**Hand-over note: visit to a builder of fruit-packing lines**

They sell complete packing lines and want to buy in a four-axis palletizing robot with a gripper for two crates. They fit it into their own lines and resell it, so it must bolt down quickly and accept other grippers later. We expect 400 a year.

- Payload: 180 kg at the tool flange, gripper included.
- Crates: slatted wood with a domed lid, 480 x 296 x 210 mm, 10 kg full, two at a time. A power or air failure must not drop them.
- It picks from a conveyor up to 2.9 m from its centre. It stacks 1.6 m high, pallet included, with the tool's centre 1.4 to 2.4 m out.
- Sweep: 140° to each side. The tool turns 270° each way.
- Rate: 800 cycles an hour with two crates, each with a 90° swing out and back, twenty hours a day.
- It returns to a place within 1 mm.
- The load stays level at all times, and stays up with the power off.
- If the control fails at full speed, no axis may run past its range. It works in a fenced cell; ISO 10218 applies.
- Its footprint on the floor must stay within 1.3 x 1.3 m. Everything together may weigh 2.3 t.
- Tool face: ISO 9409-1-125-6-M10, as on their other grippers.
- Supply: 400 V class drives and 24 V from a separate cabinet that they place, and air at 6 bar.
- Surroundings: damp, dusty hall, 0 to 40 °C. Their fitters do the service.

They will pay about €45,000 without the cabinet, so our works cost should stay under €30,000.

We have machining, sheet-metal, welding, paint and assembly shops. Foundries, forges, moulders, gear cutters, spring makers, extruders and the usual catalogue suppliers are within reach.

**Design reasoning**

**What the lines ask of the arm**

1. **Reach and height set the skeleton.** The shoulder stands 300 mm ahead of the waist axis. The arms are 1,250 and 1,450 mm, and the flange hangs 255 mm ahead of the wrist pivot and 230 mm below it. With 160° between the arms, the reach is 300 + 2,659 + 255 = 3,214 mm. The shoulder is 760 mm above the robot's foot. A 460 mm stand lifts a crate's underside to 1,843 mm at 1.4 m out and 1,892 mm at 2.4 m. Without the stand, 1,383 mm would not clear a 1.6 m stack.

2. **The arm folds instead of sliding.** A gantry needs posts far outside the permitted square. A lifting carriage with a rigid 2.9 m arm would put 180 x 9.81 x 2.9 = 5.1 kN m on its guides from payload alone.

**Keeping crates level without a fifth drive**

3. **Parallelograms hold the flange level.** A tilt motor at the wrist would have to hold 180 x 9.81 x 0.255 = 450 N m, add mass at the tip and cost another servo drive. Two levelling links and a rocker do it by geometry, even with the power off. This choice serves the price.

4. **The upper arm is driven from the shoulder.** A motor and reducer at the elbow would add about 86 kg there, or 86 x 9.81 x 1.25 = 1.1 kN m at the shoulder. Instead, a 550 mm crank and a drive link move the upper arm's tail. The angle between the arms stays within 20° to 160°, because the link's force rises as 1/sin: 3.7/(0.55 x sin 20°) = 20 kN at the ends. The link's straight part lies 74 mm aside, which brings its stress to about 22 MPa.

**Torque, axis by axis**

5. **Shoulder: a spring balancer.** Weight asks an estimated 7.0 kN m; the drive gives 4.4 kN m continuously (28 N m x 185, less losses). A bigger reducer and motor would cost more and still burn power to hold the arm. Two nested springs pull the elbow back. With the lower arm level they give 17.9 kN x 0.245 m = 4.4 kN m. At most about 2.9 kN m is left.

6. **Crank: the same motor and reducer.** Payload asks 180 x 9.81 x 1.45 = 2.6 kN m, and 3.7 kN m with wrist and arm, against 4.4. Both axes use the same type of 4.5 kW motor with a 50 N m brake, 4,900 N m reducer and adapter, for cost. Eighteen M16 screws on a 190 mm circle join each output to its hub. At 100 kN each and a friction of 0.15 they carry 26 kN m, against an 11 kN m peak.

7. **Waist: a hollow reducer with its motor beside it.** A motor on the axis would push the lines outside, where a 320° sweep drags them. A 29:131 gear pair feeds a reducer of ratio 37, so 28 N m becomes 4.7 kN m, or 3.9 after losses. With crates at 2.4 m the inertia is about 1,500 kg m². A 90° swing in 1.6 s needs 2.45 rad/s², or 3.7 kN m. Over a 4.5 s cycle that is 3.1 kN m rms.

8. **Flange: 500 N m continuous, 1,300 peak.** Taking 180 kg at a 0.5 m radius of gyration, the peak gives 29 rad/s².

**Where iron serves and where aluminium pays**

9. **The mass limit allows iron for the base and the lower half of the arm.** Base, column, lower arm and crank are cored ductile-iron sand castings. At 400 a year the patterns pay, and only working faces and holes are machined; welded boxes would need many hours each. Upper arm, levelling links and wrist housing are A356, heat-treated to T6 by the foundry, because their mass loads the shoulder and waist drives.

10. **Each waist swing twists the lower arm's fork.** Its 15 mm walls swell to 26 mm at a root of R25. The column's front wall sweeps into the near cheek with R50.

11. **The stand is welded.** Tube and plate need no pattern. The legs are 140 mm square with 12.5 mm walls and are welded right through at the top, where the stress reverses. At an estimated 61 MPa it is over a fifth more than such welds may bear for years, so the legs must grow.

12. **Passive pivots use opposed taper roller bearings.** Shims or a lock nut set them without play, which repeatability needs. Lip seals keep out the damp and dust.

**Stopping a runaway**

13. **The waist bends steel.** The loaded arm brings about 10 kJ at full reach and speed. Two 45 mm S355 dogs under the column meet a bar in the base and bend. They should take 11 kJ, and are then replaced.

14. **Shoulder and crank land on TPU.** A 70 x 90 x 40 mm bumper should hold 1.1 kJ in 15 mm. The payload alone brings 0.6 kJ at the shoulder and 0.9 kJ at the crank. The blocks are sawn from bar and need no mould.

**Gripping slatted crates**

15. **Each crate is squeezed between its end boards.** Suction leaks through slats and slips on a domed lid. A 40 mm cylinder presses with 630 N. Two rubber faces at a friction of 0.5 hold 630 N against 98 N of weight. Two-coil valves keep their position without power, and a non-return valve holds the air. A hose that bursts behind it would still free a crate, so each cylinder has a pilot-operated one in its closing port, which a short hose from a tee in the other port opens.

**Lines through five moving joints**

16. **Power, signals and air pass a 70 mm bore in the waist.** Clips and gland share 160° over 700 mm, or 230° a metre. The wrist's lines loop between the hubs, run inside both arms and leave by the last window. Air and signal lines make two loose turns round the gripper post.

**Making**

- Sand casting, then machining: arms, crank, column, base, motor adapters, links, rocker, wrist housing and balancer ends.
- Turning: pins, caps, sleeves, rod and tool flange. The balancer barrel starts as drawn tube and is honed.
- Gears: hobbed and case-hardened; a gear shop grinds the flanks for 16.5 m/s.
- Profile cutting: covers, stop block, crank stop, clamp plates.
- Sawing: stand tubes, gripper profiles, TPU blocks. Die cutting: gaskets and grommets.
- Spring winding: the balancer's two springs, made to drawing by a spring maker.
- Bought: motors with brakes and encoders, reducers, bearings, seals, cylinders, valves, connectors.

**Assembly and service**

1. Weld the stand, then face and drill its top.
2. Build the waist upside down: column, reducer, dogs, base, cable tube. Turn it over and bolt it to the stand.
3. Fit the balancer's lower pin to the column. Join lower arm and crank, lower them between the cheeks, slide in both reducers, fit adapters and motors.
4. Hang the upper arm on the elbow shaft; add the rocker with its levelling links, then wrist and drive link.
5. Press the balancer's springs down, pin the rod's eye, then close the barrel without load. Fit it with the arm upright.
6. Draw in the harness, grease, mount the gripper, and zero each axis with an 8 mm gauge pin.

A hatch under the stand's top opens on the waist screws and harness. Motors come off from outside, but at shoulder and crank only once the locking pins asked for below are in.

**Check against the brief**

The model that follows lacks the hard stops, the locking pins and the stouter legs asked for here, and all three hold up its release.

- Payload 180 kg: met on static drive torque; structural life to be tested.
- Conveyor at 2.9 m: met, 3,214 mm. Stack 1.6 m: met, 1,843 mm at the worse end. The crank's stop asked for below may take 5° of the upper arm's 15° above level, which leaves 1,705 mm; 9° would leave 1,598 and miss.
- Sweep 140°: met, 160°. Tool 270°: met, 360°.
- 800 cycles an hour: to be tested. Picks at 2.9 m raise the waist's inertia above that at 2.4 m, and its rms torque has to be worked out for them. With 180 kg at full reach the controller runs the waist slower, as its motor would overheat.
- Twenty hours a day: missed by the leg welds' sum; the rest to be tested, and the welds above all. A cracked leg could tip the robot, and for such welds EN 1993-1-9 asks a factor of 1.35. Their 92 MPa holds for 2 million cycles, which pass in 125 days; from 5 million on 0.74 of it counts, which leaves 92 x 0.74/1.35 = 50 MPa. Legs of 120 mm would see an estimated range of 85 MPa. The 140 mm ones have 1.42 times their section modulus and stand 370 mm from the middle instead of 380, which gives 85/1.42 x 380/370 = 61 MPa. Legs of 160 mm with 16 mm walls, 360 mm from the middle, have 1.62 times the modulus of these and would see 61/1.62 x 370/360 = 39 MPa; their feet must reach 20 mm further in to carry them.
- Within 1 mm: to be tested. In fast swings the cheeks may flex enough to load the floating bearing between the hubs.
- Level: met by geometry; flexing under load to be tested. Held without power: met; each brake holds 50 x 185 = 9.3 kN m against 2.9 and 3.7. With a broken balancer the shoulder asks 7.0 kN m, which a 35 N m brake would miss with 6.5; the bigger one makes the motor 20 mm longer. Held with a motor off: missed. A motor takes its brake along when it comes off, so shoulder and crank also need locking pins for 7.0 and 3.7 kN m. At the hubs' rims, 172 mm out, that is 41 and 22 kN. The pins' way in from the column has to be worked out together with the stops, which share that room.
- Runaway: missed. The waist overruns its range while its dogs bend. At shoulder and crank a bumper stops the whole arm only at about two thirds speed, and the two rear pads together hold half a bumper's energy. The flange has no hard stop. The waist's stop must spend the 10 kJ between 140° and 160°, at 10/0.35 = 29 kN m or more, which base and column have to bear. Shoulder and crank need bigger blocks or dampers that act inside their ranges and inside the 20° to 160° between the arms, for at least 1.1 x 1.5² = 2.5 kJ at each end, and the flange a travelling stop between 270° and 360°.
- ISO 10218: part 1 binds the robot itself and stays open until the stops are in; part 2 to be assessed with the cell.
- Feet: met, 1,150 mm square against 1,300. Bolting down quickly: twelve M20 anchors, to be timed; their load on the buyer's floor has to be worked out. Mass: met, about 2,005 kg against 2,300.
- Tool face, 400 V, 24 V and 6 bar: met; the encoders also need 5 V from the cabinet, which the buyer has yet to confirm.
- Crates held on failure: leakage to be tested. The valves in the cylinders' closing ports keep the crates held even if a hose bursts.
- Damp, dust and temperature: to be tested.
- Cost: not costed; to be added up against the €30,000 before release. The identical drives of shoulder and crank, missing fifth axis, welded stand and sawn blocks serve it.

design.py (build123d, millimetres) builds the pieces and their assembly, and ends with product, the parts list, where each made piece names the folder of its shop programs. Its other words: bodies: what moves as one, the first standing still; joins: how the copies of a body hold; joints: a tree, each at 0 in the pose drawn; stops: copies that meet at the end of a range; loops: pins that close a linkage; couples: gears, screws, belts and cables; springs: their two ends; cables: drawn only; order: each copy with the way it comes from, and how far; show: about six seconds of the product at work; stands: false if it is held, hung or bolted down; mounted: what a wall, door or bench holds; carries: the load of its use; yearly: how many are made in a year; spec: the ratings, loads, sizes and flows of such a product; drives: what moves each axis; tools: tool points with their payload; unit: two parts of one bought reducer or screw; tolerances: datums, sizes and fits that matter, by piece. Part 1 of 5:

FILE: design.py
"""Four-axis parallel-link palletizing robot for 180 kg, on a welded pedestal, with a twin crate clamp."""
import math
from collections import defaultdict, namedtuple
from functools import cache

from build123d import *


# ---------------------------------------------------------------- skeleton and pose
PEDESTAL_H = 460
SHOULDER_OUT, SHOULDER_H = 300, 760  # from the waist axis and the mounting face
LOWER_ARM, UPPER_ARM, CRANK = 1250, 1450, 550
WRIST_OUT, FLANGE_DROP = 255, 230
REAR_LEVER, FRONT_LEVER = (390, 250), (-260, 250)  # short sides of the levelling parallelograms
BALANCER_LEVER = 250
ARM_DIP = 18  # the upper arm below level
BASE_TURN = -4  # base and pedestal against the arm's plane
PEDESTAL_SHIFT = 20  # rearward, under the connector box
LINK_PLANE, ROCKER_PLANE, BALANCER_PLANE = -165, -225, 280  # from the arm's plane; + is the balancer's side

# ---------------------------------------------------------------- shop sizes
DRAFT = 1.5
FIT, SLIDE, PRESS, RING_FIT = 0.04, 0.02, 0.08, 0.03  # play of a spigot and of a pin that is pushed in by hand; interference of a pin and of a bearing ring
LIGHT_FIT = 0.012  # k5, under the inner rings of the fast bearings
LEAD, EDGE_BREAK = 0.8, 0.4  # lead-in chamfers; cut edges that a hand meets are broken
PITCH = {3: 0.5, 4: 0.7, 5: 0.8, 6: 1, 8: 1.25, 10: 1.5, 12: 1.75, 16: 2, 20: 2.5, 24: 3}
CLEAR = {3: 3.4, 4: 4.5, 5: 5.5, 6: 6.6, 8: 9, 10: 11, 12: 13.5, 16: 17.5, 20: 22}
HEAD = {3: 5.5, 4: 7, 5: 8.5, 6: 10, 8: 13, 10: 16, 12: 18, 16: 24, 20: 30}  # ISO 4762
SOCKET = {3: 2.5, 4: 3, 5: 4, 6: 5, 8: 6, 10: 8, 12: 10, 16: 14, 20: 17}
FIXTURE_HOLE = 7  # large castings are screwed to the machine's plate through these
# Beside a spigot or a round dowel stands a diamond pin: it clocks the piece, and lets their distance stray by 0.08 more than the play.
# Where two round dowels stand together, their holes are reamed through both pieces at once
Dowel = namedtuple("Dowel", "d length depth land", defaults=[0])  # depth: how far it is pressed in; land: the width of each of a diamond pin's two lands
DOWELS = {"Finger dowel": Dowel(6, 24, 9), "Stop dowel": Dowel(12, 65, 20), "Base dowel": Dowel(16, 32, 16),
          "Flange dowel": Dowel(6, 16, 8, 1), "Dowel": Dowel(10, 20, 10, 1.6), "Base diamond pin": Dowel(16, 32, 16, 2.5)}
DOWEL_FIT, DIAMOND_PLAY, DOWEL_POSITION = 0.01, 0.03, 0.1  # m6; over the lands; the zone of a hole that is reamed in a jig
ZERO_PIN, ZERO_DEPTH = 8, 10  # each axis is zeroed by a gauge pin in two reamed holes

UP, DOWN, NEAR, FAR, REAR, FRONT = (Vector(v) for v in ((0, 0, 1), (0, 0, -1), (0, -1, 0), (0, 1, 0), (1, 0, 0), (-1, 0, 0)))
ON_FLOOR = (Align.CENTER, Align.CENTER, Align.MIN)
FLIP = Rot(180, 0, 0)

# Machined features. "at" and "points" lie on the face that the tool enters, "out" points away from the metal.
Pad = namedtuple("Pad", "at out d")  # a faced boss
Land = namedtuple("Land", "start end out depth")  # a straight flank; the metal lies to its right
Flat = namedtuple("Flat", "at out along size window")  # a faced seat round a window
Seat = namedtuple("Seat", "at out d depth fit", defaults=[True])  # H7 with a lead-in, or a plain bore
Holes = namedtuple("Holes", "points out d depth thread sink pitch pointed", defaults=[0, None, None, False])  # thread: tapped depth; sink: counterbore; pointed: with the drill's cone
Turned = namedtuple("Turned", "start outside inside", defaults=[()])  # steps (diameter, z where it ends)


def polar(r, angle):
    return r * math.cos(math.radians(angle)), r * math.sin(math.radians(angle))


def taper(height):
    return abs(height) * math.tan(math.radians(DRAFT))


def facing(at, out):
    out = Vector(out)
    return Plane(Vector(at), x_dir=REAR if abs(out.X) < 1e-6 else UP.cross(out), z_dir=out)


def ring(at, out, circle, count, start=0.0):
    return [facing(at, out).from_local_coords(polar(circle / 2, start + 360 * k / count)) for k in range(count)]


def tapped(points, out, size, thread):
    """Blind holes, drilled three pitches past the thread."""
    return Holes(points, out, size, thread + math.ceil(3 * PITCH[size]), thread)


def sunk(points, out, size, depth):
    """Clearance holes, counterbored for cap screws."""
    return Holes(points, out, CLEAR[size], depth, sink=(HEAD[size] + (1 if size < 12 else 2), size + 0.5))


def eyebolt_holes(points, out, size):
    """Threads for DIN 580 eyebolts."""
    return tapped(points, out, size, {12: 24, 16: 30}[size])


def dowel_holes(points, out, dowel="Dowel"):
    """Blind, reamed holes for one end of a dowel."""
    return Holes(points, out, DOWELS[dowel].d, DOWELS[dowel].depth, pointed=True)


def radial(r, angle, z, d, depth, thread=0, pitch=None):
    """A hole toward the z axis."""
    return Holes([(*polar(r, angle), z)], Vector(polar(1, angle)), d, depth, thread, pitch=pitch, pointed=True)


# ---------------------------------------------------------------- pivots: two opposed taper roller bearings and two lip seals
# The cups are pressed into the eye; the cones slide on their pin, so that the cap or nut alone sets the preload.
class Eye(namedtuple("Eye", "bore od wide land seal width shoulder grip", defaults=[RING_FIT])):
    @property
    def cone(self):
        """From the eye's middle to the back of each inner ring."""
        return self.width / 2 - self.seal - 1

    def features(self, x, y, boss):
        half, cup = self.width / 2, self.cone - self.wide
        sides = [f for s in (1, -1) for f in (Pad((x, y, s * half), UP * s, boss), Seat((x, y, s * half), UP * s, self.od - self.grip, half - cup))]
        return sides + [Seat((x, y, s * cup), UP * s, self.shoulder, cup + 0.5, False) for s in (1, -1)]


LINK_EYE = Eye(40, 68, 19, 50, 8, 62, 60)  # 32008
FORK_EYE = Eye(50, 80, 20, 60, 8, 70, 72)  # 32010
# Aluminium eyes are warmed for their cups, which then still grip in a hot shop.
ELBOW_EYE = Eye(80, 125, 29, 100, 12, 164, 113, 0.1)  # 32016
ALLOY_EYE, TIP_EYE = LINK_EYE._replace(grip=0.07), FORK_EYE._replace(width=ELBOW_EYE.width, grip=0.08)
FORK, FORK_GAP = 75, 42  # half widths, outside and inside
WRIST_FORK, WRIST_GAP = 125, 86
ELBOW_FORK, ELBOW_GAP = 130, 88
PIN_HEAD, FORK_CAP_D, FORK_CAP_T, FORK_CAP_PCD, FORK_PIN_PCD = 85, 112, 14, 86, 28
LUG, LUG_FACE, LUG_BORE, LINK_PIN_PCD = 50, 35, 42, 20  # a link's lug: thickness, and its face from the eye's middle
LINK_HEAD_D, LINK_HEAD_T, LINK_HEAD_SCREWS = 76, 10, (60, 4, 45)  # circle, count, first angle
SHIMS, SHIM_T = {"Link shim": (40, 28), "Fork shim": (47, 37)}, 0.5  # between pin and cap, picked to set the bearings' preload


def fork_pin(eye, fork):
    return Turned(-fork, [(PIN_HEAD - FIT, 32 - fork), (eye.land, -eye.cone), (eye.bore - SLIDE, fork - SHIM_T)])


def fork_cap(eye, fork):
    return Turned(eye.cone, [(eye.land - FIT, fork), (FORK_CAP_D, fork + FORK_CAP_T)], [(eye.bore, fork), (0, fork + FORK_CAP_T)])


def fork_pin_holes(fork):
    return [tapped(ring((0, 0, fork - SHIM_T), UP, FORK_PIN_PCD, 3), UP, 8, 17)]


def fork_cap_holes(fork):
    return [sunk(ring((0, 0, fork + FORK_CAP_T), UP, pcd, count), UP, 8, FORK_CAP_T) for pcd, count in ((FORK_CAP_PCD, 4), (FORK_PIN_PCD, 3))]


def fork_features(centre, out, fork, gap, boss):
    """The cap sits on the ear toward out, the pin's head in the other."""
    cap, head, ear = Vector(centre) + out * fork, Vector(centre) - out * fork, fork - gap + 1
    return [Pad(cap, out, boss), Seat(cap, out, FORK_EYE.land, ear), tapped(ring(cap, out, FORK_CAP_PCD, 4), out, 8, 17), Pad(head, -out, boss), Seat(head, -out, PIN_HEAD, ear)]


def lug_features(centre, out, boss):
    """The pin's head is screwed to the face toward out."""
    a, b = Vector(centre) + out * LUG / 2, Vector(centre) - out * LUG / 2
    return [Pad(a, out, boss), Seat(a, out, LUG_BORE, LUG + 1), Pad(b, -out, boss), tapped(ring(a, out, *LINK_HEAD_SCREWS), out, 6, 15)]


FORK_PIN, FORK_CAP = fork_pin(FORK_EYE, FORK), fork_cap(FORK_EYE, FORK)
WRIST_PIN, WRIST_CAP = fork_pin(TIP_EYE, WRIST_FORK), fork_cap(TIP_EYE, WRIST_FORK)
LINK_PIN_END = 30
LINK_PIN = Turned(-LUG_FACE - LUG - LINK_HEAD_T, [(LINK_HEAD_D, -LUG_FACE - LUG), (LUG_BORE - SLIDE, -LUG_FACE - 1), (LINK_EYE.bore - SLIDE, LINK_PIN_END)])
LINK_PIN_HOLES = [tapped(ring((0, 0, LINK_PIN_END), UP, LINK_PIN_PCD, 3), UP, 6, 16), sunk(ring((0, 0, LINK_PIN.start), DOWN, *LINK_HEAD_SCREWS), DOWN, 6, LINK_HEAD_T)]
LINK_SPACER = Turned(-LUG_FACE, [(LINK_EYE.land, -LINK_EYE.cone)], [(LINK_EYE.bore + 0.1, -LINK_EYE.cone)])
LINK_CAP = Turned(LINK_EYE.cone, [(LINK_EYE.land, 33), (70, 43)], [(LINK_EYE.bore + 0.1, LINK_PIN_END + SHIM_T), (0, 43)])
LINK_CAP_HOLES = [sunk(ring((0, 0, 43), UP, LINK_PIN_PCD, 3), UP, 6, 13)]
ROCKER_PIN_END = 34
ROCKER_CAP = Turned(FORK_EYE.cone, [(FORK_EYE.land, 37), (84, 48)], [(FORK_EYE.bore + 0.1, ROCKER_PIN_END + SHIM_T), (0, 48)])
ROCKER_CAP_HOLES = [sunk(ring((0, 0, 48), UP, FORK_PIN_PCD, 3), UP, 8, 14)]
ELBOW_FLANGE, ELBOW_PCD, ELBOW_SCREWS = ELBOW_FORK + 12, 126, 12
# A lock nut behind the sleeve sets the elbow's bearings; those of the rocker stand against a shoulder of their own.
NUT_THREAD, NUT_PITCH, NUT_D, NUT_T, NUT_FACE = 65, 2, 85, 12, 2 - ELBOW_FORK
NUT_SHOULDER, NUT_THREAD_END, NUT_RELIEF = NUT_FACE + 10, NUT_FACE - NUT_T - 1, (62, 6)
ELBOW_SHAFT = Turned(ROCKER_PLANE - ROCKER_PIN_END, [
    (FORK_EYE.bore - SLIDE, ROCKER_PLANE + FORK_EYE.cone), (FORK_EYE.land, NUT_THREAD_END), (NUT_THREAD, NUT_SHOULDER), (ELBOW_EYE.bore - SLIDE, ELBOW_EYE.cone), (ELBOW_EYE.land - FIT, ELBOW_FORK),
    (148, ELBOW_FLANGE), (70, BALANCER_PLANE - LUG_FACE), (LINK_EYE.land, BALANCER_PLANE - LINK_EYE.cone), (LINK_EYE.bore - SLIDE, BALANCER_PLANE + LINK_PIN_END)])
ELBOW_SHAFT_HOLES = [Holes(ring((0, 0, ELBOW_FLANGE), UP, ELBOW_PCD, ELBOW_SCREWS), UP, CLEAR[10], ELBOW_FLANGE - ELBOW_FORK),
                     tapped(ring((0, 0, BALANCER_PLANE + LINK_PIN_END), UP, LINK_PIN_PCD, 3), UP, 6, 16), tapped(ring((0, 0, ELBOW_SHAFT.start), DOWN, FORK_PIN_PCD, 3), DOWN, 8, 17)]
ELBOW_SLEEVE = Turned(NUT_FACE, [(ELBOW_EYE.land - FIT, -ELBOW_EYE.cone)], [(NUT_THREAD + 1, NUT_SHOULDER - 2), (ELBOW_EYE.bore + FIT, -ELBOW_EYE.cone)])

# ---------------------------------------------------------------- servo motors: flange face on z = 0, shaft toward -z, sockets toward -y
Motor = namedtuple("Motor", "side corner flange length cap_d cap spigot pcd screw shaft reach key socket brake", defaults=[30])  # brake: the length of its magnet
WAIST_MOTOR = Motor(180, 232, 20, 292, 96, 70, 114.3, 200, 12, 35, 79, (10, 8, 32), 40)
SHOULDER_MOTOR = WAIST_MOTOR._replace(length=260, brake=50)  # its brake alone holds the arm if the balancer breaks
WRIST_MOTOR = Motor(130, 165, 12, 155, 84, 55, 110, 145, 8, 22, 45, (6, 6, 20), 28)
SPIGOT_H, GEAR_GAP, KEY_START = 4, 5, 12  # from the flange face: spigot, the gear's hub, the key
ENCODER_SOCKET, SOCKET_H = 14, 14

# ---------------------------------------------------------------- pedestal
TOP_SIDE, TOP_T = 900, 24  # faced after welding
FOOT_SIDE, FOOT_T, FOOT_AT, ANCHOR_PITCH = 290, 20, 430, 200
LEG, LEG_AT = 140, 370
RAIL_W, RAIL_H, RAIL_Z = 80, 140, 150
LEG_WALL, LEG_CORNER, RAIL_WALL, RAIL_CORNER = 12.5, 19, 6, 12  # the legs are hot-finished tube, EN 10210
GUSSET_W, GUSSET_H, GUSSET_T = 122, 190, 12
LEG_L, RAIL_L = PEDESTAL_H - TOP_T - FOOT_T, 2 * LEG_AT - LEG
ANCHORS = [(sx * ANCHOR_PITCH / 2, sy * ANCHOR_PITCH / 2) for sx, sy in ((1, 1), (1, -1), (-1, 1))]

# ---------------------------------------------------------------- base; z = 0 is the mounting face
BASE_HALF, BASE_T, COLLAR_R, COLLAR_TOP = 352, 30, 245, 212
DECK_UNDER, DECK_TOP, CARRIER_FACE, CARRIER_D, CARRIER_PCD = 95, 136, 130, 350, 290
BOX_FRONT, BOX_REAR, BOX_HALF, BOX_TOP = 372, 486, 275, 145
BOX_X, BOX_Z = (BOX_FRONT + BOX_REAR) / 2, 75
BASE_BOLTS = [(sx * a, sy * b) for a, b in ((305, 215), (215, 305)) for sx in (1, -1) for sy in (1, -1)]
BASE_DOWELS = [(-320, 0), (130, 315)]
BASE_EYES = [(x, y) for x in (-260, 260) for y in (-260, 260)]  # four M20 eyebolts, DIN 580, 860 kg each on a slanted sling, lift the folded robot
SKIRT_LIFT = 4  # what is not milled stands clear of the pedestal
BOX_FLOOR = 14  # closes the box, the cable way and the lugs, and leaves the mounting face an unbroken ring
PLATE_W, PLATE_H, PLATE_T, GASKET_T, PLATE_WINDOW = 520, 122, 4, 1.5, (470, 80)
PLATE_SCREWS = [(x, y) for x in (-248, -85, 85, 248) for y in (-51, 51)]
Cover = namedtuple("Cover", "size window screws")
SIDE_COVER, COVER_T = Cover((98, 118), (68, 92), [(x, y) for x in (-39, 39) for y in (-50, 50)]), 2
LUG_COVER, LUG_COVER_Z, LUG_HALF, LUG_END, LUG_TOP = Cover((136, 80), (84, 40), [(x, y) for x in (-58, 0, 58) for y in (-31, 31)]), 46, 76, BASE_HALF + 2, 104
BOX_LID = Cover((96, 536), (56, 440), [(x, y) for x in (-39, 39) for y in range(-240, 241, 80)])
HATCH = Cover((380, 380), (330, 330), [p for a in (-177, -59, 59) for p in ((a, -177), (177, a), (-a, 177), (-177, -a))])  # under the pedestal's top, for the waist's screws and the harness
FOAM_T, FOAM_GAP = 3, 2  # the covers' closed-cell gaskets, free and squeezed
Connector = namedtuple("Connector", "flange body cutout screws gland")
POWER_CONNECTOR, SIGNAL_CONNECTOR = Connector((124, 90), (94, 82), (86, 76), (110, 65), 40), Connector((93, 43), (73, 43), (66, 35), (83, 32), 30)  # bulkhead housings, sizes 32 B and 10 B
POWER_X, SIGNAL_X = -130, 0
# The power socket is modular. Each motor lead ends in two modules of its own, which unclip and pass cheek window, gland and cable tube
INSERT_SIZE, INSERT_PITCH = (34, 14.4), (34.4, 14.8)
CONNECTORS = {"Power": (POWER_CONNECTOR, POWER_X), "Signal": (SIGNAL_CONNECTOR, SIGNAL_X)}
AIR_INLET, AIR_INLET_D = (-215, 0), 20
BOARD_W, BOARD_H, BOARD_T, STANDOFF_D, STANDOFF_H = 62, 86, 1.6, 4.2, 10  # it comes out with the far side cover
BOARD_HOLES, BOARD_PLUG = [(x, y) for x in (-27, 27) for y in (-39, 39)], (0, 39)
HOLDER_HOLES = [(0, y) for y in (5, -25)]  # the cell holder's rivets
TUBE_D, TUBE_BORE, TUBE_SEAT, TUBE_TOP, TUBE_PCD = 90, 76, DECK_UNDER + 3, 368, 112
CABLE_TUBE = Turned(TUBE_SEAT - 8, [(128, TUBE_SEAT), (TUBE_D - FIT, TUBE_TOP)], [(TUBE_BORE, TUBE_TOP)])
TUBE_BUSH, TUBE_MOUTH_R = Turned(-16, [(TUBE_BORE + 0.1, 0), (88, 7)], [(70, 7)]), 7  # one in each end keeps the lines off the steel
TUBE_RING, TUBE_GROOVE = 85, (85.6, 170, 174.2)  # the O-ring in the carrier's bore; root, from, to
CABLE_TUBE_HOLES = [Holes(ring((0, 0, CABLE_TUBE.start), DOWN, TUBE_PCD, 4, 45), DOWN, CLEAR[6], 8)]
# The waist stop lies in one milled slot, through the collar and between two ears; its screw only holds it down.
STOP_BAR_X, STOP_BAR_Z, STOP_BAR_T, STOP_BAR_ENDS, STOP_BAR_BEVEL = 360, 176, 30, (222, 394), 30
STOP_BAR_W, NOTCH_W = 40, 40.2
EAR_L, EAR_HALF, EAR_TOP = 44, 50, 202
WAIST_RANGE, WAIST_STOP = 160, 161
DRUM_TOP, WAIST_ZERO = 146, polar(256, 58)  # the gauge pin drops through the table's rim into the drum
WAIST_OUTLET, WAIST_OUTLET_Z, WAIST_DOWEL = (160, 135), 112, polar(CARRIER_PCD / 2, 45)  # grease leaves under the reducer, at this radius and angle
BASE_BOLT_HOLES = Holes([(x, y, BASE_T + 1) for x, y in BASE_BOLTS], UP, CLEAR[20], BASE_T + 1, sink=(40, 3))
BASE_EYE_TAPS = Holes([(x, y, BASE_T + 1) for x, y in BASE_EYES], UP, 20, BASE_T + 1, BASE_T + 1, sink=(44, 2))
CARRIER_HOLES = Holes(ring((0, 0, DECK_UNDER), DOWN, CARRIER_PCD, 12), DOWN, CLEAR[16], DECK_TOP - DECK_UNDER, sink=(28, 3))
BASE_FEATURES = [Pad((0, 0, 0), DOWN, 830), Pad((0, 0, COLLAR_TOP), UP, 2 * COLLAR_R), Seat((0, 0, DECK_TOP), UP, CARRIER_D, DECK_TOP - CARRIER_FACE), BASE_BOLT_HOLES,
                 tapped([(STOP_BAR_X, 0, STOP_BAR_Z)], UP, 12, 26),
                 Seat((0, 0, DECK_UNDER), DOWN, 132, TUBE_SEAT - DECK_UNDER, False), Seat((0, 0, TUBE_SEAT), DOWN, TUBE_D, CARRIER_FACE - TUBE_SEAT + 1), CARRIER_HOLES,
                 *[Land(*[(x, s * NOTCH_W / 2, COLLAR_TOP) for x in (STOP_BAR_ENDS[1], STOP_BAR_ENDS[0] - 10)[::s]], UP, COLLAR_TOP - STOP_BAR_Z) for s in (1, -1)]]
BASE_REAMED = [dowel_holes([(*p, 0) for p in BASE_DOWELS], DOWN, "Base dowel"), dowel_holes([(*WAIST_DOWEL, CARRIER_FACE)], UP), Holes([(*WAIST_ZERO, DRUM_TOP)], UP, ZERO_PIN, ZERO_DEPTH, pointed=True)]
BASE_KNOCK_OUTS = Holes(BASE_REAMED[0].points, DOWN, 10, BASE_T)  # for a drift
BASE_OUTLET = [radial(273, WAIST_OUTLET[1], WAIST_OUTLET_Z, 16, 118, 14, 1.5), Holes([(*polar(*WAIST_OUTLET), CARRIER_FACE)], UP, 12, CARRIER_FACE - WAIST_OUTLET_Z)]
BASE_FIXTURE = [Holes(ring((0, 0, DECK_TOP), UP, 410, 8, 22.5), UP, FIXTURE_HOLE, DECK_TOP - DECK_UNDER)]
DECK_PLUGS = BASE_FIXTURE[0]._replace(d=8, thread=10, pitch=1)  # the deck is shut, and drains outward on the far side
DECK_DRAINS = [Holes([(*polar(273, a), DECK_TOP - 8)], Vector(*polar(1, a), -0.17).normalized(), 8, 56, pointed=True) for a in (70, 110)]
SPARE_ENTRY = Holes([(300, -135, BOX_TOP - 4)], UP, 16, 15, 15, pitch=1.5)  # a spare entry in the cable way's roof
COVERS = {"Side cover": (SIDE_COVER, [Plane((BOX_X, -BOX_HALF, BOX_Z), REAR, NEAR)]), "Battery cover": (SIDE_COVER, [Plane((BOX_X, BOX_HALF, BOX_Z), FRONT, FAR)]),
          "Lug cover": (LUG_COVER, [facing((0, s * LUG_END, LUG_COVER_Z), FAR * s) for s in (1, -1)]),
          "Box lid": (BOX_LID, [facing((BOX_X + 4, 0, BOX_TOP), UP)])}
GASKETS = {"Side cover": "Side gasket", "Battery cover": "Side gasket", "Lug cover": "Lug gasket", "Box lid": "Lid gasket", "Hatch": "Hatch gasket"}
COVER_SEATS = [Flat((BOX_REAR, 0, BOX_Z), REAR, FAR, (PLATE_W, PLATE_H), PLATE_WINDOW),
               *[Flat(face.origin, face.z_dir, face.x_dir, cover.size, cover.window) for cover, faces in COVERS.values() for face in faces]]
BASE_JIG = [Holes([(BOX_REAR, x, BOX_Z + y) for x, y in PLATE_SCREWS], REAR, 6, 14, 10),
            *[Holes([face.from_local_coords(p) for p in cover.screws], face.z_dir, 5, 14, 10, pointed=True) for cover, faces in COVERS.values() for face in faces]]
EARTH_Z = 95
EARTH_TAP = tapped([(BOX_FRONT + 14 + taper(EARTH_Z - BOX_FLOOR), -170, EARTH_Z)], REAR.rotate(Axis.Y, DRAFT), 6, 13)  # on a masked spot inside the box
# Three clips on posts under the lid take the waist's twist and pull off the sockets and the air union: clip, place, angle
BOX_CLIPS, BOX_POST_TOP = {"power": ("Power clip", (420, -98), 90), "signal": ("Hose clip", (420, 21), 90), "air": ("Air clip", (432, -168), 25)}, 58
BOX_CLIP_TAPS = {key: tapped([(*at, BOX_POST_TOP)], UP, 6, 13) for key, (_, at, _) in BOX_CLIPS.items()}
TOP_HOLES = [Holes([(x - PEDESTAL_SHIFT, y, TOP_T) for x, y in BASE_BOLTS], UP, 20, TOP_T, TOP_T), tapped([(x - PEDESTAL_SHIFT, y, 0) for x, y in HATCH.screws], DOWN, 5, 10)]
TOP_REAMED = [dowel_holes([(x - PEDESTAL_SHIFT, y, TOP_T) for x, y in BASE_DOWELS], UP, "Base dowel")]

# ---------------------------------------------------------------- waist drive
TABLE_UNDER, TABLE_TOP, TABLE_R, CHAMBER_TOP, GALLERY_FLOOR = 275, 362, 270, 332, 312
CASE_D, CASE_UNDER, CASE_PILOT, CASE_PCD = 486, 218, 424, 456
CASE_FIT = 0.1  # H8 on h7
MODULE, PINION_TEETH, GEAR_TEETH, BACKLASH = 3, 29, 131, 0.12
WAIST_MOTOR_ANGLE, WAIST_MOTOR_Z = -50, 452
WAIST_MOTOR_AT = polar(MODULE * (PINION_TEETH + GEAR_TEETH) / 2, WAIST_MOTOR_ANGLE)
CASE_BOLTS = [polar(CASE_PCD / 2, WAIST_MOTOR_ANGLE + 20 * k) for k in range(1, 18)]
# Both gears are case-hardened, their flanks ground to ISO 1328 class 5 for 16.5 m/s, and run in the reducer's fluid grease.
GEAR_Z, GEAR_T, GEAR_BORE, GEAR_PCD, GEAR_SCREWS = 296, 24, 120, 170, 12
GEAR_BEARING, HUB_BEARING, PINION_BEARING = (110, 140, 16), (100, 150, 24), (55, 100, 21)  # 6822, 6020, 6211
# The outer rings of the centre gear's bearings slide in their seats; a wave spring on the upper one takes up the stack, with 300 N and 100 N/mm.
WAVE_OD, WAVE_ID, WAVE_T, WAVE_H, WAVE_FREE, WAVES = 139, 127, 0.9, 3, 6, 5
CARRIER_TOP = 272
GEAR_HOLES = [Holes(ring((0, 0, GEAR_T), UP, GEAR_PCD, GEAR_SCREWS), UP, CLEAR[6], GEAR_T)]
GEAR_FEATURES = [Seat((0, 0, 0), DOWN, GEAR_BORE, GEAR_T + 0.5)]
PINION_FACE, PINION_L = 29, WAIST_MOTOR_Z - GEAR_GAP - GEAR_Z + 2
PINION_FLOOR = PINION_L + GEAR_GAP - WAIST_MOTOR.reach
# The pinion's own bearing, 44 above the mesh, takes its 2 kN and leaves the motor's shaft 0.7 kN. Its outer ring floats in a seat that is honed in line with the motor's.
PINION_BEARING_Z, PINION_SEAT = 48, Seat((*WAIST_MOTOR_AT, 368), UP, PINION_BEARING[1] + SLIDE, 31)
PINION = Turned(0, [(MODULE * (PINION_TEETH + 2), PINION_FACE), (64, PINION_BEARING_Z), (PINION_BEARING[0] + LIGHT_FIT, PINION_BEARING_Z + PINION_BEARING[2]), (54, PINION_L)],
                [(15, PINION_FLOOR - 35), (CLEAR[8], PINION_FLOOR), (WAIST_MOTOR.shaft, PINION_L)])
KEYWAY_L, KEYWAY_TOP = 45, 20.8  # DIN 6885 for a 35 shaft
KEYWAY_RELIEF = (43, PINION_L - KEYWAY_L - 6, PINION_L - KEYWAY_L)  # the slotting tool runs out in this groove: diameter, from, to
WAIST_RATIO, SHOULDER_RATIO, WRIST_RATIO = 37, 185, 81

# ---------------------------------------------------------------- column
CHEEK_IN, CHEEK_OUT, CHEEK_R, CHEEK_PLATE = 200, 269, 188, (220, 264)
ADAPTER_FACE = CHEEK_OUT + 1  # the reducer's flange stands proud of the cheek, so that it alone takes the screws' force
REDUCER_D, REDUCER_FLANGE, REDUCER_SEAT, REDUCER_SPIGOT, REDUCER_PCD, REDUCER_SCREWS = 276, 325, 246, 260, 300, 16
ADAPTER_D, ADAPTER_T, ADAPTER_BOSS, ADAPTER_H, ADAPTER_ROOM = 346, 26, 40, 55, 11
CABLE_WINDOW = (-182, 452, 46, 92)  # x, z, width, height
GROMMET_T, GROMMET_GRIP, WAIST_HOLE, BUNDLE_R = 10, 2, 96, 27
# The gland is screwed down on two grommets, squeezes them by a tenth, and so clamps each line to the column.
GLAND_Z, GLAND_D, GLAND_H, GLAND_BORE, GLAND_PCD = TABLE_TOP + 20, 148, 24, 108, 130
GLAND = Turned(0, [(GLAND_D, GLAND_H)], [(GLAND_BORE, 2 * GROMMET_T - GROMMET_GRIP), (80, GLAND_H)])
GLAND_HOLES = [Holes(ring((0, 0, GLAND_H), UP, GLAND_PCD, 4, 45), UP, CLEAR[6], GLAND_H)]
BUNDLE = dict(zip(range(0, 360, 36), (14, 8, 14, 10, 8, 11, 12, 14, 8, 8)))  # the lines in the waist: angle, diameter
CHEEK_LINES, ARM_LINES = {14: 468, 8: 440}, {11: (-12, -8), 8: (12, -19), 12: (12, 7), 10: (-12, 19)}  # diameter, place in the window
LEDGE_X, LEDGE_TOP, LEDGE_IN = -80, 797, 141
# Axes 2 and 3 land on urethane at both ends, within 1 degree of their ranges. A bumper gives 15 mm before anything else meets, and then holds 1.1 kJ:
# the payload at full speed (0.6 and 0.9 kJ), or the whole arm with its motor at two thirds of it. The two stop pads hold half as much.
SHOULDER_RANGE, SHOULDER_STOPS, ELBOW_RANGE, ELBOW_STOPS = (-46, 95), (-47, 95.5), (ARM_DIP - 110, ARM_DIP + 15), (ARM_DIP - 111, ARM_DIP + 16)
STOP_PAD_L, STOP_PAD_W, STOP_PAD_T, LEDGE_Z = 50, 46, 30, 790
BUMPER_L, BUMPER_W, BUMPER_T, BUMPER_R, BUMPER_Z = 70, 90, 40, 215, 83  # its middle lies so far from the shoulder's axis and from the arm's plane
# A horn reaches in under the hub from each cheek, and a heel on the hub meets its bumper. Both outlines have the face that meets on +x
HORN_ANGLES, HORN_SPAN, HORN_IN, HORN_ZERO = {1: -36, -1: 245}, 34, 36, 27  # near and far, from the rear upward; the zero hole's angle
HORN = [(182, BUMPER_T + 4, 4), (252, BUMPER_T + 4, 4), *[(*tuple(Vector(r, -4).rotate(Axis.Z, HORN_SPAN))[:2], 4) for r in (256, 184)]]
HEEL = [(150, -5, 5), (138, -78, 5), (232, -66, 8), (248, -5, 5)]
CLIPS, CLIP_W, CLIP_T, CLIP_LEG = {"Power clip": 32, "Harness clip": 28, "Hose clip": 22, "Air clip": 12}, 15, 2.8, 2.2  # cushioned loop clamps and their bores
COLUMN_CLIP, WALL_CLIP = (-150, 20, 440), (-340, 24, 492)  # the tops of a post on the table and of a boss on the front wall
HARNESS_LINES, HOSE_LINES = {12: (-5, 5), 11: (6, -5), 10: (6, 6), 8: (-6, -6)}, {12: (0, -5), 10: (0, 6)}  # diameter, place in the clip
# Two dogs hang from sockets in the table's front and meet the waist stop. A crash bends both over, at 75 to 100 kN each; by 60 degrees they have taken 11 kJ at least,
# and the loaded arm brings 10 kJ at full reach and speed. They are then sawn off, and new ones go in from below, by a flute in the base's drum
DOG_R, DOG_D, DOG_L, DOG_SOCKET, DOG_SCREW_Z, DOG_BOSS_X, DOG_BOSS_HALF, DOG_FLUTE = 280, 45, 210, 45.5, 325, -318, 102, 155
DOG_ANGLE = 180 - WAIST_STOP - math.degrees(math.asin((STOP_BAR_W + DOG_D) / 2 / DOG_R))
DOGS = [polar(DOG_R, 180 + s * DOG_ANGLE) for s in (1, -1)]
DOG_HOLES = [radial(DOG_D / 2, 180, DOG_SCREW_Z - TABLE_TOP, 8, 17, 13)]
DOG_BOSS = [(DOG_BOSS_X + 8, TABLE_UNDER + 12, 8), (-236, TABLE_UNDER + 12, 8), (-236, 350, 8), (DOG_BOSS_X + 8, 410, 8)]
BALANCER_PIN = (-SHOULDER_OUT, SHOULDER_H + BALANCER_LEVER)
REAR_PIN = (REAR_LEVER[0] - SHOULDER_OUT, SHOULDER_H + REAR_LEVER[1])
BALANCER_LUG_AT = Vector(BALANCER_PIN[0], LUG_FACE + LUG / 2 - BALANCER_PLANE, BALANCER_PIN[1])
REAR_LUG_AT = Vector(REAR_PIN[0], -ROCKER_PLANE, REAR_PIN[1])
# Outlines run anticlockwise round circles (x, y, radius); a negative radius is a hollow.
NEAR_CHEEK = [(-284, 352, 16), (-14, 352, 16), (-14, LEDGE_TOP - 16, 16), (-92, LEDGE_TOP + 40, -40), (-SHOULDER_OUT, SHOULDER_H, 181), (-500, 490, -120)]
FAR_CHEEK = [(-284, 352, 16), (-14, 352, 16), (-55, 650, -80), (-SHOULDER_OUT, SHOULDER_H, 181), (-500, 490, -120)]
BALANCER_LUG = [(-410, 880, 20), (-240, 900, 20), (-212, 975, -36), (*BALANCER_PIN, 47), (-362, 985, 40)]
REAR_BRACKET = [(-160, 700, 20), (50, 850, 60), (*REAR_PIN, 47), (-25, 992, -60), (-240, 912, 20)]
BRACKET_RIB = [(-135, 770, 12), (55, 935, 9)]
FRONT_WALL = [(-286, 352, 13), (-340, 474, 13)]
HAUNCH_R, HAUNCH_ANGLE = 50, 80  # the wall's top edge sweeps up into the near cheek, which carries the lower arm
APRON = [(-284, 348, 12), (-205, 293, 12), (-150, 293, 12), (-150, 348, 12)]
GREASE_PORTS = [((*polar(TABLE_R + 12, 240), 306), Vector(*polar(1, 240), 0), 81), ((WAIST_MOTOR_AT[0] - 10, WAIST_MOTOR_AT[1] - 106, 306), NEAR, 62)]
COLUMN_FEATURES = [
    Pad((0, 0, TABLE_UNDER), DOWN, CASE_D + 8), Seat((0, 0, TABLE_UNDER), DOWN, CASE_PILOT, 7),
    Seat((0, 0, CHAMBER_TOP), DOWN, GEAR_BEARING[1] + SLIDE, GEAR_BEARING[2] + WAVE_H), Seat((0, 0, CHAMBER_TOP + 19), DOWN, 110, 12),
    Seat((0, 0, CHAMBER_TOP + 31), DOWN, WAIST_HOLE, 23, False), PINION_SEAT,
    Pad((*WAIST_MOTOR_AT, WAIST_MOTOR_Z), UP, 250), Seat((*WAIST_MOTOR_AT, WAIST_MOTOR_Z), UP, WAIST_MOTOR.spigot, SPIGOT_H + 1),
    Holes(ring((*WAIST_MOTOR_AT, WAIST_MOTOR_Z), UP, WAIST_MOTOR.pcd, 4, 45), UP, 12, 24, 24),
    *[f for out in (NEAR, FAR) for c in [Vector(-SHOULDER_OUT, 0, SHOULDER_H)] for f in (
        Pad(c + out * CHEEK_OUT, out, 2 * CHEEK_R), Seat(c + out * CHEEK_OUT, out, REDUCER_FLANGE + 1, CHEEK_OUT - REDUCER_SEAT, False),
        Seat(c + out * REDUCER_SEAT, out, REDUCER_D, REDUCER_SEAT - CHEEK_IN + 1), tapped(ring(c + out * REDUCER_SEAT, out, REDUCER_PCD, REDUCER_SCREWS), out, 12, 26))],
    *lug_features(BALANCER_LUG_AT, NEAR, 84)[:2], *lug_features(REAR_LUG_AT, FAR, 84)]
BALANCER_LUG_BACK = Land(*[BALANCER_LUG_AT + (x, LUG / 2, 42) for x in (-44, 44)], UP, 84)  # the far cheek hides this face, so it is milled from above
COLUMN_TAPS = [lug_features(BALANCER_LUG_AT, FAR, 84)[3], tapped([COLUMN_CLIP], UP, 6, 13), tapped([WALL_CLIP], UP, 6, 13), tapped(ring((0, 0, GLAND_Z), UP, GLAND_PCD, 4, 45), UP, 6, 13)]
COLUMN_EYES = eyebolt_holes([(-50, -242, LEDGE_TOP + 3), (-245, 228, 952)], UP, 16)  # the line between them passes over the column's centre of gravity
DOG_SOCKETS = [Holes([(*p, TABLE_UNDER + 4) for p in DOGS], DOWN, DOG_SOCKET, TABLE_TOP - TABLE_UNDER - 4), Holes([(DOG_BOSS_X, y, DOG_SCREW_Z) for _, y in DOGS], FRONT, CLEAR[8], 24)]
COLUMN_REAMED = [Holes([(*WAIST_ZERO, TABLE_TOP)], UP, ZERO_PIN, TABLE_TOP - TABLE_UNDER),
                 *[Holes([Vector(-SHOULDER_OUT, -s * BUMPER_Z, SHOULDER_H) + out * 177], -out, ZERO_PIN, 80) for s, a in HORN_ANGLES.items() for out in [REAR.rotate(Axis.Y, -a - HORN_ZERO)]]]
CAST_FOOT, LUG_FLAT = Vector(-SHOULDER_OUT, 222, SHOULDER_H + CHEEK_R + 2), 48  # upside down it stands on a flat on each lug and on a leg that is milled away
CHEEK_HOLES = [(-250, 400), (-60, 400), (-240, 545)]
COLUMN_FIXTURE = [Holes([(*polar(256, a), TABLE_TOP) for a in (-12, 8, 28, 48, 136, 224)], UP, FIXTURE_HOLE, TABLE_TOP - TABLE_UNDER),
                  *[Holes([(x, s * CHEEK_PLATE[1], z) for x, z in places], FAR * s, FIXTURE_HOLE, CHEEK_PLATE[1] - CHEEK_PLATE[0] + 1)
                    for s, places in ((-1, [(-85, 735), (-40, 760), *CHEEK_HOLES]), (1, CHEEK_HOLES))]]
CASE_TAPS = tapped([(*p, TABLE_UNDER) for p in CASE_BOLTS], DOWN, 12, 24)
COLUMN_JIG = [Holes([at], out, 16, depth, 16, pitch=1.5) for at, out, depth in GREASE_PORTS]
# The crank stop carries two bumpers, on which the buffers under both ears of the crank's fork land flat
CRANK_STOP_AT, CRANK_STOP_T, CRANK_STOP_H, CRANK_STOP_TILT, CRANK_STOP_FOOT, CRANK_STOP_HALF = (173, 0, TABLE_TOP), 150, 107.5, 10.5, 20, 75
CRANK_STOP_SCREWS = [(x, y) for x in (-60, 60) for y in (-50, 50)]
CRANK_STOP_HOLES = [Holes([(x, CRANK_STOP_FOOT, CRANK_STOP_T / 2 + y) for x, y in CRANK_STOP_SCREWS], FAR, CLEAR[10], CRANK_STOP_FOOT)]
CRANK_STOP_TAPS = tapped([Vector(CRANK_STOP_AT) + p for p in CRANK_STOP_SCREWS], UP, 10, 18)
ADAPTER_HOLES = sunk(ring((0, 0, ADAPTER_T), UP, REDUCER_PCD, REDUCER_SCREWS), UP, 12, ADAPTER_T)
ADAPTER_PORTS = Holes(ring((0, 0, ADAPTER_BOSS), UP, 218, 2, 90), UP, 8, ADAPTER_BOSS, 10, pitch=1)  # grease inlet, vent
ADAPTER_FEATURES = [Pad((0, 0, 0), DOWN, ADAPTER_D), Seat((0, 0, 0), DOWN, REDUCER_SPIGOT, 6), Pad((0, 0, ADAPTER_H), UP, 250), Seat((0, 0, ADAPTER_H), UP, WAIST_MOTOR.spigot, SPIGOT_H + 1),
                    Seat((0, 0, ADAPTER_H - 5), UP, 68, 12), Seat((0, 0, ADAPTER_H - 17), UP, 58, 29, False), ADAPTER_HOLES, tapped(ring((0, 0, ADAPTER_H), UP, WAIST_MOTOR.pcd, 4, 45), UP, 12, 24)]

# ---------------------------------------------------------------- links: x along the link, z along its pivots, toward the balancer
HUB_R, HUB_IN, HUB_OUT, OUTPUT_D, OUTPUT_FACE, OUTPUT_PCD, OUTPUT_SCREWS = 172, 15, 135, 230, 130, 190, 18
OUTPUT_DOWEL, OUTPUT_PASSAGE, HUB_OUTLET_Z = (0, -80), (0, 100), 118  # grease crosses the reducer and leaves by the hub's rim
HUB_PLAY, HUB_FLOAT = 0.1, 2  # the reducers alone locate the hubs: the outer ring of the bearing between them floats
HUB_POCKET, HUB_PAD, IRON_WALL, ALLOY_WALL, HUB_PARTING = (112, 152, 104), 250, 15, 12, 62
# Rows of a lofted limb: x, y from and to, z from and to.
LOWER_ROWS = [(90, -132, 136, 24, 126), (170, -108, 122, 22, 126), (240, -90, 110, 0, 124), (320, -89, 102, -78, 120), (420, -89, 98, -108, 116), (650, -88, 92, -108, 112),
              (900, -88, 90, -108, 112), (1020, -89, 92, -122, 124), (1120, -94, 95, -125, 125), (LOWER_ARM, -97, 97, -125, 125)]
LOWER_FORK_X, LOWER_WINDOW = 1020, (290, 96, 84)
LOWER_FORK_WALL, LOWER_FORK_R = 26, 25  # the walls swell inward to the fork's well-rounded root, which every swing of the waist twists to and fro
LOWER_ROOM_ROWS = [(x, y0 + swell, y1 - swell, z0 + swell, z1 - swell) for x, y0, y1, z0, z1 in LOWER_ROWS for swell in [LOWER_FORK_WALL - IRON_WALL if x >= LOWER_FORK_X else 0]]
STOP_BLOCK_OUTLINE, STOP_BLOCK_T = [(226, -12, 8), (180, -76, 3), (224, -123, 3), (292, -62, 8), (268, -14, 8)], 45
STOP_BLOCK_SCREWS, STOP_BLOCK_DOWELS, STOP_BLOCK_BOSS = [(250, -32), (268, -62), (228, -58)], [(208, -74), (272, -37)], [(250, -52, 40), (208, -72, 20)]
CAM = [(160, STOP_PAD_T + 4, 4), (238, STOP_PAD_T + 4, 4), (228, 104, 4)]  # its pad lands on the near horn's back, together with the stop block on its own
CAM_ANGLE, CAM_PAD_R = HORN_ANGLES[1] + HORN_SPAN - SHOULDER_STOPS[0] - 90, 217
HEEL_ANGLES = {1: HORN_ANGLES[1] - SHOULDER_STOPS[1] - 90, -1: HORN_ANGLES[-1] + ELBOW_STOPS[0] - ARM_DIP}
FOLD_SEAT, FOLD_TILT = (866, 108), -14  # the upper arm meets a bumper here, with 19 degrees left between the arms
ROOT_CLIP, LOWER_CLIP = (190, 24, 16), (322, 20, -4)  # a boss beside the hub, and the end of a post behind the cable window
BUFFER_L, BUFFER_W, BUFFER_T, BUFFER_X, BUFFER_Y = 66, 96, 10, 962, -92
# Every urethane block is bonded, and held by M6 screws whose heads lie deeper than it gives: length, width, thickness, screws
Cushion = namedtuple("Cushion", "length width thick screws")
CUSHIONS = {"Stop pad": Cushion(STOP_PAD_L, STOP_PAD_W, STOP_PAD_T, [(0, 0)]), "Bumper": Cushion(BUMPER_L, BUMPER_W, BUMPER_T, [(0, -25), (0, 25)]),
            "Arm buffer": Cushion(BUFFER_L, BUFFER_W - 12, BUFFER_T, [(0, -28), (0, 28)]), "Crank buffer": Cushion(BUFFER_W, 24, 15, [(-32, 0), (32, 0)])}
# The harness runs between two loose discs that line the hubs, and comes to lie on a loose roller
GUIDE_DISC_D, GUIDE_DISC_T, ROLLER_D, ROLLER_BORE, ROLLER_L = 336, 2, 125, 113, 25.4


def hub_features(s):
    out, face, back = UP * s, (0, 0, s * HUB_OUT), (0, 0, s * HUB_IN)
    play, room = (HUB_PLAY, HUB_FLOAT) if s > 0 else (-RING_FIT, 0)
    return [Pad(face, out, HUB_PAD + 2), Seat(face, out, OUTPUT_D, HUB_OUT - OUTPUT_FACE), tapped(ring((0, 0, s * OUTPUT_FACE), out, OUTPUT_PCD, OUTPUT_SCREWS), out, 16, 30),
            Pad(back, -out, 2 * HUB_POCKET[0] - 16), Seat(back, -out, HUB_BEARING[1] + play, HUB_BEARING[2] + room)]


def hub_outlet(s):
    return [radial(HUB_R - 2, 90, s * HUB_OUTLET_Z, 8, HUB_R - OUTPUT_PASSAGE[1], 10, 1), Holes([(*OUTPUT_PASSAGE, s * OUTPUT_FACE)], UP * s, 6, OUTPUT_FACE - HUB_OUTLET_Z)]


def hub_reamed(s):
    """The reducer's dowel, and the zero hole: it faces the horn's when the lower arm is upright, or the crank level."""
    return [dowel_holes([(*OUTPUT_DOWEL, s * OUTPUT_FACE)], UP * s), radial(HUB_R, HORN_ANGLES[s] + HORN_ZERO - 90 * (s > 0), s * BUMPER_Z, ZERO_PIN, ZERO_DEPTH)]


LOWER_FEATURES = [*hub_features(1), *[Pad((x, y, HUB_OUT), UP, 2 * r + 12) for x, y, r in STOP_BLOCK_BOSS], tapped([(*p, HUB_OUT) for p in STOP_BLOCK_SCREWS], UP, 10, 19),
                  *[f for s in (1, -1) for at in [(LOWER_ARM, 0, s * ELBOW_FORK)] for f in (Pad(at, UP * s, 206), Seat(at, UP * s, ELBOW_EYE.land, ELBOW_FORK - ELBOW_GAP + 1))],
                  tapped(ring((LOWER_ARM, 0, ELBOW_FORK), UP, ELBOW_PCD, ELBOW_SCREWS), UP, 10, 22),
                  Land((BUFFER_X + 40, BUFFER_Y, 104), (BUFFER_X - 40, BUFFER_Y, 104), UP, 99)]

LOWER_JIG = [*hub_outlet(1), tapped([LOWER_CLIP], DOWN, 6, 13), tapped([ROOT_CLIP], DOWN, 6, 12)]
LOWER_REAMED = [*hub_reamed(1), dowel_holes([(*p, HUB_OUT) for p in STOP_BLOCK_DOWELS], UP, "Stop dowel")]
LOWER_TIP = LOWER_ARM + 104  # a flat on each ear of the fork takes an eyebolt
LOWER_EYES = [eyebolt_holes([(LOWER_TIP - taper(s * 108 - HUB_PARTING), 0, s * 108)], REAR.rotate(Axis.Y, -s * DRAFT), 12) for s in (1, -1)]
LOWER_FIXTURE = [Holes(ring((0, 0, HUB_OUT - 2), UP, 272, 6)[1:], UP, FIXTURE_HOLE, 32), *[Holes([(LOWER_ARM - 130, 0, s * 125)], UP * s, FIXTURE_HOLE, 40) for s in (1, -1)]]
HUB_JOURNAL = Turned(-HUB_IN - HUB_BEARING[2], [(HUB_BEARING[1] - RING_FIT + PRESS, -HUB_IN), (ROLLER_BORE - 1, HUB_IN), (HUB_BEARING[0] + RING_FIT, HUB_IN + HUB_BEARING[2])], [(70, HUB_IN + HUB_BEARING[2])])
STOP_BLOCK_HOLES = [sunk([(*p, STOP_BLOCK_T) for p in STOP_BLOCK_SCREWS], UP, 10, STOP_BLOCK_T), Holes([(*p, STOP_BLOCK_T) for p in STOP_BLOCK_DOWELS], UP, DOWELS["Stop dowel"].d, STOP_BLOCK_T)]

CRANK_ROWS = [(50, -156, 130, -126, -24), (130, -160, 90, -125, -22), (200, -160, 18, -122, -4), (270, -154, -16, -112, 30), (350, -142, -14, -92, 62), (430, -124, -10, -73, 70), (500, -103, -6, -70, 70), (570, -62, 0, -70, 70)]
CRANK_FORK_X, CRANK_WINDOW, CRANK_PARTING = 445, (240, -82), -45
CRANK_BUFFER = ((486, -112), (586, -62))  # the land under the fork
CRANK_FEATURES = [*hub_features(-1), *fork_features((CRANK, 0, 0), UP, FORK, FORK_GAP, 134), *[Land(*[(*p, s * 70) for p in CRANK_BUFFER[::-s]], UP * s, 30) for s in (1, -1)]]
CRANK_FIXTURE = [Holes(ring((0, 0, 2 - HUB_OUT), DOWN, 272, 6), DOWN, FIXTURE_HOLE, 32)]

UPPER_ROWS = [(-UPPER_ARM, -62, 56, -66, 66), (-1380, -78, 62, -67, 67), (-1100, -60, 94, -70, 70), (-760, -18, 174, -74, 74), (-500, 6, 222, -76, 76), (-300, 24, 246, -77, 77), (-170, 24, 255, -77, 77),
              (-80, -14, 257, -77, 77), (0, -45, 256, -77, 77), (80, -32, 254, -77, 77), (150, 4, 251, -77, 77), (220, 22, 240, -77, 77), (320, 5, 191, -74, 74), (430, -32, 133, -70, 70), (CRANK, -68, 68, -70, 70)]
TAIL_FORK_X = 405
UPPER_WINDOWS = [(-1310, -76, 110, 0), (-960, -44, 210, 0), (-585, 0, 220, 0), (175, 14, 110, 15)]  # x, y, length, tilt
FOLD_PAD = (-400, 17, 24)  # x, y and thickness of the wall that meets the bumper
WINDOW_W = 64
BRACKET_X, BRACKET_Y, BRACKET_Z, BRACKET_PITCH = -1288, 82, 34, 120
BRACKET_FOOT, BRACKET_LEG, BRACKET_T = (146, 44), (70, 96), 3
BRACKET_TIES = [(x, BRACKET_LEG[1] - 16, 7) for x in (-20, 20)]
UPPER_FEATURES = [*ELBOW_EYE.features(0, 0, 200), *TIP_EYE.features(-UPPER_ARM, 0, 148), *fork_features((CRANK, 0, 0), DOWN, FORK, FORK_GAP, 154),
                  Land((BRACKET_X - 78, BRACKET_Y, 56), (BRACKET_X + 78, BRACKET_Y, 56), UP, 92)]
UPPER_JIG = [Holes([(BRACKET_X + s * BRACKET_PITCH / 2, BRACKET_Y, BRACKET_Z) for s in (1, -1)], FAR, 6, 16, 12)]
UPPER_FIXTURE = [Holes([(x, y, s * z) for x, y, z in ((-1340, -5, 68), (-120, 70, 77), (120, 70, 77))], UP * s, FIXTURE_HOLE, ALLOY_WALL + 4) for s in (1, -1)]

# Ribbed links: length, offset of the straight part, its start, depth, thickness, web, eye radius, ribs.
Link = namedtuple("Link", "length offset knee depth thick web eye_r ribs eye")
DRIVE_LINK = Link(LOWER_ARM, -74, 140, 112, 60, 26, 60, (165, 478, 782), FORK_EYE)
REAR_LINK = Link(LOWER_ARM, -14, 160, 76, 44, 20, 50, (355, 625, 895), ALLOY_EYE)  # set off to clear the elbow shaft while the stop pads give
FRONT_LINK = Link(UPPER_ARM, 42, 150, 84, 44, 20, 50, (250, 565, 885, 1200), ALLOY_EYE)


def link_features(link):
    return [f for x in (0, link.length) for f in link.eye.features(x, 0, 2 * link.eye_r + 2)]


def link_fixture(link, inset=95):
    return [Holes([(x, link.offset * inset / link.knee, link.web / 2) for x in (inset, link.length - inset)], UP, FIXTURE_HOLE, link.web)]


ROCKER_OUTLINE = [(0, 0, 84), (*REAR_LEVER, 52), (*FRONT_LEVER, 52)]
ROCKER_POCKETS = [[(40, 120, 25), (270, 250, 22), (40, 250, 25)], [(-40, 120, 25), (-40, 250, 25), (-160, 250, 22)]]
ROCKER_FEATURES = [*FORK_EYE.features(0, 0, 142), *lug_features((*REAR_LEVER, 0), DOWN, 88), *lug_features((*FRONT_LEVER, 0), DOWN, 88)]
ROCKER_FIXTURE = [Holes([(x, y, 8) for x, y in ((45, 130), (-42, 130), (250, 250), (-145, 250))], UP, FIXTURE_HOLE, 16)]

# ---------------------------------------------------------------- spring balancer; z runs from the rod's eye to the elbow
BARREL_TUBE, BARREL_BORE, BARREL_D, BARREL_PITCH, BARREL_THREAD = 232, 214, 230, 3, 42  # the bore is honed, and the ends are turned for their threads
HEAD_R, HEAD_FLATS, HEAD_H, HEAD_SEAT, HEAD_FLOOR = 131, 244, 90, 50, 36
TOP_EYE_H, ROD_EYE_H, BARREL_SPAN, STROKE = 100, 95, 800, 322  # the shoulder's range takes 296, and its bumper 16 more
BARREL_L = BARREL_SPAN - 2 * HEAD_SEAT
BARREL = Turned(0, [(BARREL_D, BARREL_THREAD + 6), (BARREL_TUBE, BARREL_L - BARREL_THREAD - 6), (BARREL_D, BARREL_L)], [(BARREL_BORE, BARREL_L)])
HEAD_BORE = [(50, HEAD_FLOOR), (210, HEAD_SEAT), (BARREL_D, HEAD_H)]
HEAD_PCD = 88
HEAD_HOLES = [Holes(ring((0, 0, HEAD_FLOOR), UP, HEAD_PCD, 2), UP, CLEAR[16], HEAD_FLOOR)]  # from inside, for the screws of the top eye
HEAD_SINKS = [sunk(ring((0, 0, 0), DOWN, HEAD_PCD, 2), DOWN, 16, HEAD_FLOOR)]  # the same from outside: the spring guide's screws clear the rod's eye wherever the head's thread comes tight
WIPER = (40, 50, 7)  # its inner lip keeps the grease in, its outer one the dust out
BUSH = Turned(HEAD_FLOOR - 25, [(50, HEAD_FLOOR), (58, HEAD_FLOOR + 5)], [(40, HEAD_FLOOR + 5)])
# Lower head: a nipple in the side port feeds the room between wiper and bush, and the end port drains. Upper head: a breather in the side port, a nipple in the end port
HEAD_PORTS = [radial(HEAD_R - 0.6, -45, 13, 10, HEAD_R - 24, 10, 1), Holes([(0, -81, 0)], DOWN, 8, HEAD_FLOOR, 10, pitch=1)]
# The barrel is closed and packed with grease. The piston runs on a guide ring and centres both springs
PISTON_T, SPRING_STEP, ROD_SEAT = 20, 8, -10
PISTON = Turned(-20, [(122, -SPRING_STEP), (162, 0), (BARREL_BORE - 2, PISTON_T)], [(50, ROD_SEAT), (21, PISTON_T)])
PISTON_GROOVE, PISTON_VENTS = (BARREL_BORE - 3, 5, 15), [Holes(ring((0, 0, PISTON_T), UP, 80, 2, 90), UP, 8, PISTON_T - PISTON.start)]  # the groove: root, from, to
SPRING_GUIDE = (120, 60, 330)  # outside, bore, length
SPRING_GUIDE_HOLES = [tapped(ring((0, 0, 0), DOWN, HEAD_PCD, 2), DOWN, 16, 45)]
PISTON_Z = -TOP_EYE_H - HEAD_FLOOR - 42
SPRING_L = PISTON_Z + TOP_EYE_H + BARREL_SPAN - HEAD_FLOOR
Spring = namedtuple("Spring", "outside wire coils free fitted")
# Together 36 N/mm, 8 to 18.6 kN; the shear stress goes from 300 to 700 MPa at most. Wound in opposite hands, ground, shot-peened and preset
SPRINGS = {"Outer spring": Spring(208, 21, 13.5, 910, SPRING_L), "Inner spring": Spring(158, 16, 17.5, 900, SPRING_L - SPRING_STEP)}
BALANCER_L = LOWER_ARM - BALANCER_LEVER
ROD_Z = ROD_EYE_H - BALANCER_L
ROD_TOP = PISTON_Z + ROD_SEAT - ROD_Z
ROD_GAP = -TOP_EYE_H - BARREL_SPAN - ROD_Z  # off the robot the rod's eye rests on the lower head, which cages the springs
ROD_PIN_D, ROD_PIN_L, ROD_PIN_WALL, ROD_PIN_CHAMFER, ROD_PIN_SLOT = 6, 40, 1.2, 1.3, 0.72  # ISO 8752
ROD_PIN_AT = 26  # the pin locks the eye on the thread's tip
ROD_THREAD, ROD_RELIEF = 34, (19.5, 6)
ROD = Turned(-ROD_THREAD, [(24, 0), (40 - 0.1, HEAD_FLOOR + 5 + STROKE - TOP_EYE_H - BARREL_SPAN - ROD_Z), (50 - FIT, ROD_TOP)])
ROD_HOLES = [tapped([(0, 0, ROD_TOP)], UP, 20, 34), radial(12, 90, -ROD_PIN_AT, ROD_PIN_D, 25)]
EYE_COVER = Turned(LINK_EYE.width / 2, [(112, 39), (82, 48)], [(74, 44.5), (0, 48)])
EYE_COVER_HOLES = [Holes(ring((0, 0, 39), UP, 98, 6, 30), UP, CLEAR[5], 8)]
TOP_EYE_OUTLINE, ROD_EYE_OUTLINE = [(0, 0, 62), (-66, 5 - TOP_EYE_H, 5), (66, 5 - TOP_EYE_H, 5)], [(0, 0, 48), (40, ROD_EYE_H - 5, 5), (-40, ROD_EYE_H - 5, 5)]
TOP_EYE_FEATURES = [*LINK_EYE.features(0, 0, 116), tapped(ring((0, 0, LINK_EYE.width / 2), UP, 98, 6, 30), UP, 5, 11), Land((72, -TOP_EYE_H, 28), (-72, -TOP_EYE_H, 28), UP, 29), Land((-72, -TOP_EYE_H, -28), (72, -TOP_EYE_H, -28), DOWN, 29)]
ROD_EYE_FEATURES = [*LINK_EYE.features(0, 0, 88), Land((-46, ROD_EYE_H, 28), (46, ROD_EYE_H, 28), UP, 29), Land((46, ROD_EYE_H, -28), (-46, ROD_EYE_H, -28), DOWN, 29)]
TOP_EYE_JIG, ROD_EYE_JIG = [tapped(ring((0, -TOP_EYE_H, 0), NEAR, HEAD_PCD, 2), NEAR, 16, 29)], [tapped([(0, ROD_EYE_H, 0)], FAR, 24, 38)]
ROD_EYE_PIN_HOLE = Holes([(0, ROD_EYE_H - ROD_PIN_AT, 27)], UP, ROD_PIN_D, 54)

# ---------------------------------------------------------------- wrist; the origin is its pivot
TUB_R, TUB_ROOM, TUB_TOP, TUB_FLOOR, TUB_FACE, TUB_BORE = 120, 102, 20, -98, -128, 168
WRIST_PARTING = 104  # the middle plane of each side
WRIST_SIDE = [(-215, -104, 18), (-55, -114, 18), (0, 0, 56), (-92, 50, -32), (-215, 0, 18)]
